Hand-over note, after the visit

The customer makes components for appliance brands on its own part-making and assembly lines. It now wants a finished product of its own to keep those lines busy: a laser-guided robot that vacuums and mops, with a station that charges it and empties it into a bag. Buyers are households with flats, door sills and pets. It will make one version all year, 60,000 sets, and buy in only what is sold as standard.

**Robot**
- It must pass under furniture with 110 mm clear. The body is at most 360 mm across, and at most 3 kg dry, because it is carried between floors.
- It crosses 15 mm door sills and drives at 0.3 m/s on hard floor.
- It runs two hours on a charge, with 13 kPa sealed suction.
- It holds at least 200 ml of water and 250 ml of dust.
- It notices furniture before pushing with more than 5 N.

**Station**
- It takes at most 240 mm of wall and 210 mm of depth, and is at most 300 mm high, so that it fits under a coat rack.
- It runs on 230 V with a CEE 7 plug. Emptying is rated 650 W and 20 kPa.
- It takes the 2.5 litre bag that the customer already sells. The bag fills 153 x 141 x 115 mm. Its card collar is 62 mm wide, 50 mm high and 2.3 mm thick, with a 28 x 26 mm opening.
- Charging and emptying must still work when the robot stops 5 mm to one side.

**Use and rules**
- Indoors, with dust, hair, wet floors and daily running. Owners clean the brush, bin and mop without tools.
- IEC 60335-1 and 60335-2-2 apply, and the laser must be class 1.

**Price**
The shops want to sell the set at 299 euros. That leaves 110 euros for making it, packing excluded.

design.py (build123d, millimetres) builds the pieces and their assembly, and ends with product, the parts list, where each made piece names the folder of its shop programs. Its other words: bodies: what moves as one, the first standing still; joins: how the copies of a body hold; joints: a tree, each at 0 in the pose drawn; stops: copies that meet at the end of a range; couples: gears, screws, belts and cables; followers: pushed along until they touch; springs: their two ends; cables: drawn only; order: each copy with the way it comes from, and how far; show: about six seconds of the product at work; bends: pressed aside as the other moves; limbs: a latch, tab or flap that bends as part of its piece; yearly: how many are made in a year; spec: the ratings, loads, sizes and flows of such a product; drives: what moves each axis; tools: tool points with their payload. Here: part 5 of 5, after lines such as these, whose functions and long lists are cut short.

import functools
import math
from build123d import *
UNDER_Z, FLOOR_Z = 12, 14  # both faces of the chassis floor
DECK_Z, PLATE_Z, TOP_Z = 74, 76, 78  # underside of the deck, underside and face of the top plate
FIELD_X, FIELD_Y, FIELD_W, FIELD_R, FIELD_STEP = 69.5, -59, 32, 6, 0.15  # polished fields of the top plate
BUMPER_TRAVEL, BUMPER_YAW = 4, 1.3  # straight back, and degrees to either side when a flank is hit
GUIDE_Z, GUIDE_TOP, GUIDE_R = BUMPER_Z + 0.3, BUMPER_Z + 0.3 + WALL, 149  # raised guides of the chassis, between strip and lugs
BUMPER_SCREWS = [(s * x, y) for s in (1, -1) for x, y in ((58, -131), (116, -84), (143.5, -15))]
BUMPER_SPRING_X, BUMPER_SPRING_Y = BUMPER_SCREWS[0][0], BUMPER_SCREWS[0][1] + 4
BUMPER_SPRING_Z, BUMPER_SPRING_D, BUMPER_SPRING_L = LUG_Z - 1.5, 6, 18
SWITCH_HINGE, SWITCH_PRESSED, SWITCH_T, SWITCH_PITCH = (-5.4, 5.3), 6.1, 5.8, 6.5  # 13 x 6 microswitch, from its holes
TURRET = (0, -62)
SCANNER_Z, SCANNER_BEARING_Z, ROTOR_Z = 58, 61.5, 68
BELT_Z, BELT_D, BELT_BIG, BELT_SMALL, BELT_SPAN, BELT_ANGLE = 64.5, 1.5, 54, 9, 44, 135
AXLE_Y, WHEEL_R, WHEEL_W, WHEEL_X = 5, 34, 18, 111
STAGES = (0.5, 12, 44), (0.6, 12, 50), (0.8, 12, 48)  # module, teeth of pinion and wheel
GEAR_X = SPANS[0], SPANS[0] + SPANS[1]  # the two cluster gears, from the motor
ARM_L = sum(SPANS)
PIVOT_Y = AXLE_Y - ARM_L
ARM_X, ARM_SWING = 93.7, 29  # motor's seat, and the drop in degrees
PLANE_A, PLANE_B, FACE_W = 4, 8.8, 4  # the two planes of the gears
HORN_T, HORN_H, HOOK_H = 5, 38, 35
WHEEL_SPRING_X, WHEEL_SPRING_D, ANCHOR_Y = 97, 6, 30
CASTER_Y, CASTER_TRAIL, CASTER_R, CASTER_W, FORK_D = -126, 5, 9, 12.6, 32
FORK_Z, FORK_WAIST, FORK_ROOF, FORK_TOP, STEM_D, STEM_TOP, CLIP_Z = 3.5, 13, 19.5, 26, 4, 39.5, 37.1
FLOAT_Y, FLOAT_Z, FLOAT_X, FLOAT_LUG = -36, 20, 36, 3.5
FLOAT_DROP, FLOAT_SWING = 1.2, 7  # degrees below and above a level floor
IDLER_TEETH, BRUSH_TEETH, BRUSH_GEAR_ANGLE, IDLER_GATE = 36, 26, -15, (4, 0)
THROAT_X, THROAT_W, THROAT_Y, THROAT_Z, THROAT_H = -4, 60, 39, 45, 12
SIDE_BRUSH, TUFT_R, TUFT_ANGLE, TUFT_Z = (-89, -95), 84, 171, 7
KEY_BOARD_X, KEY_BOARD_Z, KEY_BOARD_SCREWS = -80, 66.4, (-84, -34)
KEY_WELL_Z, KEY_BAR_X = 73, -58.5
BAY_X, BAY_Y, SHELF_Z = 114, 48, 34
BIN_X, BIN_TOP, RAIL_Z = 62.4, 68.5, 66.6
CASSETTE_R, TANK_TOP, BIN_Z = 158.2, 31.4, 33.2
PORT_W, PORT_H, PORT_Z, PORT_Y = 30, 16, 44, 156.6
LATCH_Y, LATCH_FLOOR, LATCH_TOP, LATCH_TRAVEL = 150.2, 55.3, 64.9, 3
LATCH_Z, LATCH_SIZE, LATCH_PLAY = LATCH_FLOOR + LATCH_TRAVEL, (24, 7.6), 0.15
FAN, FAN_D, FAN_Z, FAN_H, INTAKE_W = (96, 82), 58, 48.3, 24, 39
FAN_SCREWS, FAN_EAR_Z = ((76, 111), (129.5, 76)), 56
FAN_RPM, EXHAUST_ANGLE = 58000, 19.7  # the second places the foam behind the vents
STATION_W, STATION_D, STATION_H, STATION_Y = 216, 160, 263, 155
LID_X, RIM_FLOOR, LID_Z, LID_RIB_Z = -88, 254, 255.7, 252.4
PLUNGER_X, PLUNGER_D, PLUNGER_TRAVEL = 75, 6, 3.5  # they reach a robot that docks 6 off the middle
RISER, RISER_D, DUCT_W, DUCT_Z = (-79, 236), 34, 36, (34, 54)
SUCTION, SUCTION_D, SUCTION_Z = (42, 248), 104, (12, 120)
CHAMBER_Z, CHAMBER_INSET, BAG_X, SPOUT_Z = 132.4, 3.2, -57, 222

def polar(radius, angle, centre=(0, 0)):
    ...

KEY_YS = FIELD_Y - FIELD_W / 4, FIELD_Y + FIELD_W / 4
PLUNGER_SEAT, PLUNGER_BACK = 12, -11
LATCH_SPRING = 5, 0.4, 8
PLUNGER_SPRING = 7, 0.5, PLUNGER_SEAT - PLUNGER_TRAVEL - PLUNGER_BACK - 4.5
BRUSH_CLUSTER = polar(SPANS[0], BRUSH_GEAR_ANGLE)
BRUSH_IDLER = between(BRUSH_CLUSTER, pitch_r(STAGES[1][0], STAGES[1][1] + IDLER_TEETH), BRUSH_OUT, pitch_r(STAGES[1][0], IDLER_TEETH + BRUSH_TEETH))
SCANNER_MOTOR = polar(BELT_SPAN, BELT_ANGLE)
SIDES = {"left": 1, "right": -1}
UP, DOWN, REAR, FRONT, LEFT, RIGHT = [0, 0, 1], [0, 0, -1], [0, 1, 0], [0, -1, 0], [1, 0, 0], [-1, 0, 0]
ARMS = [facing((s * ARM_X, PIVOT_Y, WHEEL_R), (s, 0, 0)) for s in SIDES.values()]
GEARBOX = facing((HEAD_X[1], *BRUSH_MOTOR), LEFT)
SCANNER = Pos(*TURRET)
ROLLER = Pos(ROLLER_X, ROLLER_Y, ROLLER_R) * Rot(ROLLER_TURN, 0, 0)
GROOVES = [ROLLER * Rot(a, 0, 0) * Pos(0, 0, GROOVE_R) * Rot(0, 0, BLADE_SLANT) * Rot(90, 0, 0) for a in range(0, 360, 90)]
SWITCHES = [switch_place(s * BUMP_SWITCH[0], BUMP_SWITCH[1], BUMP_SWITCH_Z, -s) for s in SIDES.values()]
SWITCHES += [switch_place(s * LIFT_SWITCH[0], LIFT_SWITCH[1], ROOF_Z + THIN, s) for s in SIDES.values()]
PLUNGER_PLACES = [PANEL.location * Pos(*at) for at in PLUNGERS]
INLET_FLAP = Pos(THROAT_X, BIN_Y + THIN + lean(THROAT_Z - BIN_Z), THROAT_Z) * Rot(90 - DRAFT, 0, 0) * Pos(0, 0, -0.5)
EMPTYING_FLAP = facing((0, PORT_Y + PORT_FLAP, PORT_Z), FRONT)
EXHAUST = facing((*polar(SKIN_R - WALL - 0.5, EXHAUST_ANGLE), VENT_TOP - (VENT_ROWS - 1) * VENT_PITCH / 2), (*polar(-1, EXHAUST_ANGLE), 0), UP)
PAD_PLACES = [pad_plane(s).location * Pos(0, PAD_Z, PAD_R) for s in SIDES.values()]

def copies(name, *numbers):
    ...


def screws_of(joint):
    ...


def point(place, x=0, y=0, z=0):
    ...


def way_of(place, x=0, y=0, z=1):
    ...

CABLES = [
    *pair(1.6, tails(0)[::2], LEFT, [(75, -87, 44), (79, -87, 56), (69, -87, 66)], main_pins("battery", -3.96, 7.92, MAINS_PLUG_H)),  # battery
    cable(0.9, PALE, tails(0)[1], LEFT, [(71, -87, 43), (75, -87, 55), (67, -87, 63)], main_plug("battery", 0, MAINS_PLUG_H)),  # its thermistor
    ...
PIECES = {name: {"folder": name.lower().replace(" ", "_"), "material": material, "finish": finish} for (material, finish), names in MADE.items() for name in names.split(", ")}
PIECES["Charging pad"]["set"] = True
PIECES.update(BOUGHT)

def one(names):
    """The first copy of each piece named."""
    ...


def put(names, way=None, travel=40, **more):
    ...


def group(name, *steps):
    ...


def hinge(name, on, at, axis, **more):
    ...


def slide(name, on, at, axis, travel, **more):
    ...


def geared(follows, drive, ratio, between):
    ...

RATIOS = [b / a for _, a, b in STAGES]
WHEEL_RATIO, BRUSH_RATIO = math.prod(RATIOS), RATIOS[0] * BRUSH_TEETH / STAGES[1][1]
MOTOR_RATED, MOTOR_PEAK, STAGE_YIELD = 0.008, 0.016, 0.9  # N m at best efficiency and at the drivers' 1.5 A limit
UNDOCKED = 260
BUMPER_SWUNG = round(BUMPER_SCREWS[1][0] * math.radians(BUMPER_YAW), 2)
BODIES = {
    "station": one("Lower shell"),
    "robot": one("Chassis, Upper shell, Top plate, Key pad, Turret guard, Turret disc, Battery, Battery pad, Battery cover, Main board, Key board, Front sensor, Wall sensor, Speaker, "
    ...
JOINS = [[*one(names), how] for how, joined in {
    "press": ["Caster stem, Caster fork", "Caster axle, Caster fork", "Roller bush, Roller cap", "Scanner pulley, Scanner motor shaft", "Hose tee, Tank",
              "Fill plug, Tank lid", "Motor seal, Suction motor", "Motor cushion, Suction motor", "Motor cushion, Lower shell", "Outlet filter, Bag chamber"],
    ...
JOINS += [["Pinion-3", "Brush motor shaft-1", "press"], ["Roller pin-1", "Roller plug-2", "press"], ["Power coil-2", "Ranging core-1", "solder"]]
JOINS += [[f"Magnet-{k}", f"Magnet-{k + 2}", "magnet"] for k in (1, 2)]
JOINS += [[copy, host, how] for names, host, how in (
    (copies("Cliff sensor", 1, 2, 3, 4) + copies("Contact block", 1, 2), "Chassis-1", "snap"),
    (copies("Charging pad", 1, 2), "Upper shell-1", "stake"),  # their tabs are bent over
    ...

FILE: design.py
JOINTS = [
    # The robot stands free of its station and drives anywhere on its two wheels
    {"name": "travel", "type": "turn-slide", "on": "station", "moves": "robot", "at": [0, AXLE_Y, WHEEL_R], "axis": FRONT, "about": UP, "range": {"slide": [0, 400], "turn": [-180, 180]}, "loose": True, "after": {"travel.slide": UNDOCKED}},
    # A hit on the nose slides the bumper back and trips both switches; one on a flank swings it about the far side's stop, and trips the near one
    {"name": "bumper", "type": "turn-slide", "on": "robot", "moves": "bumper", "at": [0, BUMPER_SCREWS[0][1], GUIDE_Z], "axis": REAR, "about": UP,
     "range": {"slide": [0, BUMPER_TRAVEL], "turn": [-BUMPER_YAW, BUMPER_YAW]}, "after": {"bumper.slide": BUMPER_SWUNG}},
    hinge("caster swivel", "robot", (0, CASTER_Y, FORK_TOP), UP),
    hinge("caster roller", "caster swivel", (0, CASTER_Y + CASTER_TRAIL, CASTER_R), LEFT),
    hinge("brush float", "robot", (0, FLOAT_Y, FLOAT_Z), LEFT, range=[-FLOAT_DROP, FLOAT_SWING], lifted=True, holds_by="load"),  # the brush rides on the floor
    hinge("main brush", "brush float", point(ROLLER), LEFT),
    hinge("brush idler", "brush float", point(GEARBOX, *BRUSH_IDLER, PLANE_B), LEFT),
    hinge("brush cluster", "brush float", point(GEARBOX, *BRUSH_CLUSTER, PLANE_B), LEFT),
    hinge("brush rotor", "brush float", point(GEARBOX), LEFT),
    hinge("side brush", "robot", (*SIDE_BRUSH, FLOOR_Z), UP),
    hinge("scanner", "robot", (*TURRET, BELT_Z), UP),
    hinge("scanner rotor", "robot", point(SCANNER, *SCANNER_MOTOR, SCANNER_Z), UP),
    hinge("fan", "robot", (*FAN, FAN_EAR_Z), UP),
    slide("latch", "cassette", (0, LATCH_Y, LATCH_Z), DOWN, LATCH_TRAVEL),
    slide("cassette", "robot", (0, 100, RAIL_Z), REAR, 115, comes_out=True, after={"travel.slide": UNDOCKED, "latch": LATCH_TRAVEL}),
    hinge("suction", "station", (*SUCTION, SUCTION_Z[0] + 10), UP),
    slide("lid", "station", (0, STATION_Y + STATION_D / 2, LID_Z), UP, 150, loose=True),
    slide("bag", "station", (BAG_X, RISER[1], SPOUT_Z), UP, 135, comes_out=True, after={"lid": 150}, holds_by="hand"),  # lifted by its collar, it falls back on its bed
]
STOPS = [{"joint": joint, "at": at, "between": one(names)} for joint, at, names in (
    ("bumper.slide", 0, "Bumper strip, Chassis"), ("bumper.slide", BUMPER_TRAVEL, "Bumper strip, Chassis"), ("brush float", -FLOAT_DROP, "Brush housing, Chassis"),
    ("brush float", FLOAT_SWING, "Brush housing, Upper shell"), ("latch", 0, "Latch, Latch keeper"), ("latch", LATCH_TRAVEL, "Latch, Bin"), ("cassette", 0, "Tank, Chassis"), ("bag", 0, "Bag, Bag chamber"))]
COUPLES = [
    geared("brush idler", "main brush", -BRUSH_TEETH / IDLER_TEETH, one("Idler, Brush gear")),
    geared("brush cluster", "brush idler", -IDLER_TEETH / STAGES[1][1], ["First cluster-3", "Idler-1"]),
    geared("brush rotor", "brush cluster", -RATIOS[0], ["Pinion-3", "First cluster-3"]),
    {"follows": "scanner rotor", "drive": "scanner", "between": one("Scanner pulley, Scanner rotor"), "belt": "Scanner belt-1"},
]
DRIVES = [
    {"joint": "main brush", "by": one("Brush motor, Brush motor shaft"), "rated": round(MOTOR_RATED * BRUSH_RATIO * STAGE_YIELD ** 3, 3), "peak": round(MOTOR_PEAK * BRUSH_RATIO * STAGE_YIELD ** 3, 3), "speed": 6600},
    {"joint": "side brush", "by": one("Side gearmotor, Side gearmotor shaft"), "rated": 0.03, "peak": 0.08, "speed": 1080},
    {"joint": "scanner", "by": one("Scanner motor, Scanner motor shaft"), "rated": 0.003, "peak": 0.01, "speed": 1800},
    {"joint": "fan", "by": one("Fan, Fan impeller"), "rated": 0.004, "peak": 0.008, "speed": 6 * FAN_RPM},
    {"joint": "suction", "by": one("Suction motor, Suction rotor"), "rated": 0.12, "peak": 0.3, "speed": 192000},
]
SPRINGS = [{"copy": "Latch spring-1", "from": ["cassette", [0, LATCH_Y, LATCH_FLOOR]], "to": ["latch", [0, LATCH_Y, LATCH_FLOOR + LATCH_SPRING[2]]]}]
LIMBS = [  # both flaps are bonded along their upper edge, and the air bends them open
    {"name": name.lower(), "of": f"{name}-1", "box": [[-40, -20, -1], [40, root, 2]], "at": point(place, 0, root), "axis": way_of(place, 1, 0, 0), "range": [0, 70]}
    for name, place, root in (("Inlet flap", INLET_FLAP, THROAT_H / 2 + 1), ("Emptying flap", EMPTYING_FLAP, PORT_H / 2 + 0.5))]
LIMBS += [
    {"name": name, "of": "Key pad-1", "box": [[-100, y - FIELD_W / 4, KEY_BOARD_Z], [KEY_BAR_X - 3, y + FIELD_W / 4, TOP_Z + 1]], "at": [KEY_BAR_X - 3, y, KEY_WELL_Z + 1.5], "axis": FRONT, "range": [0, 1.1]}
    for name, y in zip(("power key", "home key"), KEY_YS)]
FLOWS = [
    {"of": "air", "bar": 0.13, "in": [THROAT_X, THROAT_Y - 8, THROAT_Z], "out": [0, 100, THROAT_Z], "open": {"inlet flap": 70}, "bore": 8},
    {"of": "air", "bar": 0.13, "in": [BIN_X - 4, FAN[1], SHELF_Z + 6], "out": [*FAN, FAN_Z + 2], "bore": 8},
    {"of": "air", "bar": 0.2, "in": [0, PORT_Y - 10, PORT_Z], "out": [BAG_X + 10, RISER[1], SPOUT_Z], "open": {"emptying flap": 70}, "bore": 10},
]
FOLLOWERS, MODULE_STEPS = [], []

for k, (side, s) in enumerate(SIDES.items(), 1):
    arm, place, out, back = f"{side} arm", ARMS[k - 1], [s, 0, 0], [-s, 0, 0]
    case, hood, twins = f"{side.title()} arm-1", f"{side.title()} hood-1", (2 * k - 1, 2 * k)

    def own(names):
        return [f"{name}-{k}" for name in names.split(", ")]

    BODIES.update({
        arm: [case] + own("Arm cover, Wheel motor, Encoder board, Gear pin, Thick gear pin") + copies("Axle bush", *twins) + copies("Motor screw", *twins) + screws_of(arm),
        f"{side} rotor": own("Wheel motor shaft, Encoder magnet, Pinion"), f"{side} first": own("First cluster"), f"{side} second": own("Second cluster"),
        f"{side} wheel": own("Axle, Output gear, Wheel, Tyre"), f"{side} plunger": own("Plunger"),
        f"{side} bump switch": own("Switch lever"), f"{side} lift switch": [f"Switch lever-{k + 2}"]})
    JOINS += [[*own(names), how] for names, how in (("Pinion, Wheel motor shaft", "press"), ("Output gear, Axle", "press"), ("Wheel, Axle", "press"), ("Tyre, Wheel", "overmould"),
                                                   ("Felt washer, Roller plug", "glue"))]
    JOINS += [[f"Axle bush-{twins[0]}", case, "press"], [f"Axle bush-{twins[1]}", f"Arm cover-{k}", "press"]]
    JOINTS += [hinge(arm, "robot", point(place), RIGHT, range=[0, ARM_SWING], lifted=True)]
    JOINTS += [hinge(f"{side} {name}", arm, point(place, x, 0, PLANE_B), LEFT) for name, x in (("wheel", ARM_L), ("second", GEAR_X[1]), ("first", GEAR_X[0]), ("rotor", 0))]
    JOINTS += [slide(f"{side} plunger", "station", point(PLUNGER_PLACES[k - 1]), REAR, PLUNGER_TRAVEL, range=[-PLUNGER_TRAVEL, PLUNGER_TRAVEL])]
    FOLLOWERS += [{"joint": f"{side} plunger", "between": own("Plunger, Charging pad"), "toward": -1}]
    for name, n, by in (("bump", k, "Bumper-1"), ("lift", k + 2, case)):
        JOINTS += [hinge(f"{side} {name} switch", "robot", point(SWITCHES[n - 1], *SWITCH_HINGE, SWITCH_T / 2), way_of(SWITCHES[n - 1], z=-1), range=[0, 10.5])]
        FOLLOWERS += [{"joint": f"{side} {name} switch", "between": [f"Switch lever-{n}", by], "toward": -1}]
    STOPS += [{"joint": arm, "at": at, "between": [case, hood]} for at in (0, ARM_SWING)]
    STOPS += [{"joint": f"{side} plunger", "at": at, "between": [f"Plunger-{k}", other]} for at, other in ((-PLUNGER_TRAVEL, "Front panel-1"), (PLUNGER_TRAVEL, f"Plunger cap-{k}"))]
    COUPLES += [geared(f"{side} second", f"{side} wheel", -RATIOS[2], own("Second cluster, Output gear")), geared(f"{side} first", f"{side} second", -RATIOS[1], own("First cluster, Second cluster")),
                geared(f"{side} rotor", f"{side} first", -RATIOS[0], own("Pinion, First cluster"))]
    DRIVES += [{"joint": f"{side} wheel", "by": own("Wheel motor, Wheel motor shaft"), "rated": round(MOTOR_RATED * WHEEL_RATIO * STAGE_YIELD ** 3, 2), "peak": round(MOTOR_PEAK * WHEEL_RATIO * STAGE_YIELD ** 3, 2), "speed": 510}]
    SPRINGS += [
        {"copy": f"Wheel spring-{k}", "from": [arm, [s * WHEEL_SPRING_X, PIVOT_Y + HORN_T / 2, WHEEL_R + HOOK_H]], "to": ["robot", [s * WHEEL_SPRING_X, ANCHOR_Y, WHEEL_R + HOOK_H]]},
        {"copy": f"Bumper spring-{k}", "from": ["bumper", [s * BUMPER_SPRING_X, BUMPER_SPRING_Y, BUMPER_SPRING_Z]], "to": ["robot", [s * BUMPER_SPRING_X, BUMPER_SPRING_Y + BUMPER_SPRING_L, BUMPER_SPRING_Z]]},
        {"copy": f"Plunger spring-{k}", "from": ["station", point(PLUNGER_PLACES[k - 1], z=PLUNGER_BACK + 3)], "to": [f"{side} plunger", point(PLUNGER_PLACES[k - 1], z=PLUNGER_BACK + 3 + PLUNGER_SPRING[2])]}]
    MODULE_STEPS += [
        group(f"{side} output", put(own("Axle")), put(own("Output gear"), back)),
        group(f"{side} cover", put(own("Arm cover")), put([f"Axle bush-{twins[1]}"], back)),
        group(f"{side} wheel", put(own("Wheel")), put(own("Tyre"), out)),
        group(arm, put([case]), put([f"Axle bush-{twins[0]}"] + own("Gear pin, Thick gear pin"), out), put(own("Wheel motor, Wheel motor shaft, Encoder board, Encoder magnet"), back),
              put(copies("Motor screw", *twins), out), put(own("Pinion"), out), put(own("First cluster"), out), put(f"@{side} output", out), put(own("Second cluster"), out),
              put(f"@{side} cover", out), put(screws_of(arm), out), put(f"@{side} wheel", out))]

BRUSH_STEPS = [
    group("idle plug", put(["Roller plug-2"]), put("Roller pin", RIGHT)),
    group("roller cap", put("Roller cap"), put("Roller bush", LEFT)),
    group("roller", put("Roller core"), put("Roller plug", LEFT), put("@idle plug", RIGHT), put("Felt washer", LEFT), put(["Felt washer-2"], RIGHT),
          *[put([name], way_of(place, 0, 1, 0)) for name, place in zip(("Roller blade-1", "Bristle strip-1", "Roller blade-2", "Bristle strip-2"), GROOVES)], put("@roller cap", RIGHT)),
    group("brush drive", put("Brush gear case"), put(copies("Gear pin", 3, 4), LEFT), put("Brush motor, Brush motor shaft", RIGHT), put(copies("Motor screw", 5, 6), LEFT), put(["Pinion-3"], LEFT),
          put(["First cluster-3"], LEFT), put("Idler", LEFT), put("Brush gear", LEFT), put("Brush gear cover", LEFT), put(screws_of("brush cover"), LEFT)),
    group("brush guard", put("Brush guard"), put("Guard lip", DOWN)),
    # In use the roller comes out downward, cap first, tilted on the drive's square, once the guard is off
    group("brush head", put("Brush housing"), put("@roller", DOWN, 50), put("@brush drive", LEFT, 60), put(screws_of("brush case"), LEFT), put("@brush guard", DOWN)),
    group("throat", put("Throat frame"), put("Bellows", FRONT), put("Throat gasket", REAR)),
]
SHELL_STEPS = [
    group("scanner head", put("Scanner rotor"), put(["Scanner bearing inner-1", "Scanner bearing outer-1"], DOWN), put("Ranging core", UP), put(["Power coil-2"], DOWN), put("Scanner hood", UP), put(screws_of("scanner hood"), UP)),
    group("scanner", put("Scanner base"), put("Light barrier, Data receiver", DOWN), put("Power coil", UP), put("Scanner motor, Scanner motor shaft", DOWN), put(copies("Machine screw", 2, 3), UP), put("Scanner pulley", UP),
          put("@scanner head", UP), put("Scanner belt", in_place="wound")),
    group("upper shell", put("Upper shell"), *[put([f"Charging pad-{k}"], way_of(place)) for k, place in enumerate(PAD_PLACES, 1)], put(copies("Docking receiver", 1, 2), FRONT), put("Exhaust foam", way_of(EXHAUST), 15),
          put("Key board", DOWN), put(screws_of("key board"), DOWN), put("@scanner", DOWN, 50), put("Turret guard", UP), put(screws_of("scanner"), UP), put("Turret disc, Key pad", UP)),
]
CASSETTE_STEPS = [
    group("tank lid", put("Tank lid"), put(one("Pump pads") + copies("Contact pad", 1, 2, 3), UP), put("Fill plug", UP)),
    group("bin", put("Bin"), put("Inlet flap, Emptying flap", REAR, 20), put("Latch spring", UP), put("Latch", UP), put("Latch keeper", UP), put(screws_of("latch keeper"), UP)),
    group("bin lid", put("Bin lid"), put("Bin gasket", DOWN)),
    group("mop", put("Mop carrier"), put(copies("Magnet", 3, 4), UP), put(copies("Hook tape", 1, 2), DOWN), put("Mop cloth", DOWN)),
    group("cassette", put("Tank"), put("Pump, Hose tee", UP), put("@tank lid", UP), put("@bin", UP), put(copies("Magnet", 1, 2), DOWN), put("Filter", UP), put("@bin lid", UP), put("@mop", DOWN)),
]

ROBOT_STEPS = [
    group("caster", put("Caster fork"), put("Caster stem", UP), put("Caster roller", DOWN), put("Caster axle", LEFT)),
    group("fan duct", put("Fan duct"), put("Fan gasket", UP), put("Duct gasket", RIGHT)),
    group("bumper", put("Bumper"), put("Front window", REAR)),
    group("side brush", put("Side brush"), *[put([f"Tuft-{k}"], [*polar(1, TUFT_ANGLE + a), 0]) for k, a in enumerate((0, 120, 240), 1)]),
    group("floating head", put("@brush head"), put("@throat", REAR, 15), put("Float pin", LEFT, 90)),
    group("body", put("Chassis"), put("@caster", DOWN), put("Caster clip", REAR, 12),
          put(copies("Cliff sensor", 1, 2, 3, 4) + copies("Bumper spring", 1, 2) + one("Speaker"), UP, 70),
          *[put([f"Contact block-{k}"] + copies("Contact pin", 3 * k - 2, 3 * k - 1, 3 * k), DOWN) for k in (1, 2)],
          *[put([f"Switch-{k}", f"Switch lever-{k}"], UP, 70) for k in (1, 2)], put(copies("Switch screw", 1, 2), UP),
          put("Side gearmotor, Side gearmotor shaft", UP, 70), put(screws_of("side gearmotor"), UP), put("@floating head", UP, 80), put("Pivot retainer", UP, 70), put(screws_of("retainer"), UP),
          put("@left arm", UP, 80), put("@right arm", UP, 80), put("Left hood, Right hood", UP, 50), put(screws_of("hoods"), UP), put("Wall sensor", UP),
          *[put([f"Switch-{k}", f"Switch lever-{k}"], UP) for k in (3, 4)], put(copies("Switch screw", 3, 4), UP), put(copies("Wheel spring", 1, 2), UP),
          put("@fan duct", UP), put("Fan, Fan impeller", UP), put(screws_of("fan"), UP), put("Front sensor", UP), put(screws_of("front sensor"), UP), put("Main board", UP), put(screws_of("main board"), UP),
          put("@upper shell", UP, 70), put(screws_of("shell"), DOWN, 70), put("Top plate", UP), put("@bumper", FRONT, 190), put("Bumper strip", DOWN), put(copies("Strip screw", *range(1, 7)), DOWN),
          put("Battery pad", DOWN), put("Battery", DOWN), put("Battery cover", DOWN), put(screws_of("battery cover"), DOWN), put("@side brush", DOWN), put("Machine screw", DOWN)),
    group("robot", put("@cassette"), put("@body", FRONT, 120, aside={"Latch-1": [0, 0, -LATCH_TRAVEL]})),
]
STATION_STEPS = [
    group("front panel", put("Front panel"), put("Beacon window, Nozzle seal", FRONT), put(copies("Plunger", 1, 2), REAR), put(copies("Plunger spring", 1, 2), REAR), put(copies("Plunger cap", 1, 2), REAR),
          put("Beacon board", REAR), put(screws_of("beacon board"), REAR)),
    group("duct", put("Duct tray"), put("Duct cover", UP)),
    group("suction motor", put("Suction motor, Suction rotor"), put("Motor cushion", DOWN), put("Motor seal", UP)),
    group("elbow", put("Inlet elbow"), put("Bag switch", RIGHT, 10)),
    group("bag chamber", put("Bag chamber"), put("Riser gasket", UP, 130), put("@elbow", UP, 130), put(screws_of("elbow"), UP), put("Outlet filter", UP, 130), put("Chamber gasket", UP)),
    group("station top", put("Station shell"), put("@bag chamber", UP, 135), put("Top rim", UP), put("Lid seal", UP)),
    put("Lower shell"), put(copies("Foot", 1, 2, 3, 4), DOWN), put("Silencer foam", RIGHT, 20), put("Power supply, Mains board", UP, 130), put(screws_of("station boards"), UP),
    put("Cord bush, Lamp", REAR, 20), put("@duct", UP, 110), put(screws_of("duct"), UP), put("@front panel", FRONT), put(screws_of("panel"), UP),
    put("@suction motor", UP, 135), put("@station top", UP), put(screws_of("chamber"), DOWN, 140), put("Bag", UP, 135), put("Station lid", UP), put("Mains plug", UP),
]


def rolled(forward, turn, seconds):
    wheels = {f"{side} wheel": round(math.degrees((forward - s * math.radians(turn) * (WHEEL_X + WHEEL_W / 2)) / WHEEL_R)) for side, s in SIDES.items()}
    return {"travel.slide": forward, "travel.turn": turn, **wheels, "caster roller": round(math.degrees(forward / CASTER_R)),
            "scanner": 500 * seconds, "side brush": 400 * seconds, "main brush": 600 * seconds, "fan": 900 * seconds, "inlet flap": 60 if forward else 0}


product = {
    "name": "Robot vacuum and mop with self-emptying station",
    "yearly": 60000,
    "pieces": PIECES,
    "bodies": BODIES,
    "joins": JOINS,
    "joints": JOINTS,
    "stops": STOPS,
    "couples": COUPLES,
    "followers": FOLLOWERS,
    "limbs": LIMBS,
    "bends": [one("Bellows, Brush housing")],
    "drives": DRIVES,
    "tools": [{"on": "Tank-1", "at": [0, 100, TANK_TOP], "payload_kg": 0.3}],  # water and dust
    "springs": SPRINGS,
    "cables": CABLES,
    "order": MODULE_STEPS + BRUSH_STEPS + SHELL_STEPS + CASSETTE_STEPS + ROBOT_STEPS + STATION_STEPS + [put("@robot", FRONT, 60)],
    "show": [
        {"move": rolled(UNDOCKED, 0, 2), "seconds": 2, "steady": True},
        {"move": rolled(UNDOCKED, 90, 3), "seconds": 1, "steady": True},
        {"move": rolled(UNDOCKED, 0, 4), "seconds": 1, "steady": True},
        {"move": rolled(0, 0, 6), "seconds": 2, "steady": True},
        {"move": {"suction": 1440, "emptying flap": 60}, "seconds": 1, "steady": True},
    ],
    "spec": {"grams": 5100, "size": [None, None, STATION_H], "volts": 230, "watts": 650, "run_hours": 2, "flows": FLOWS},
}
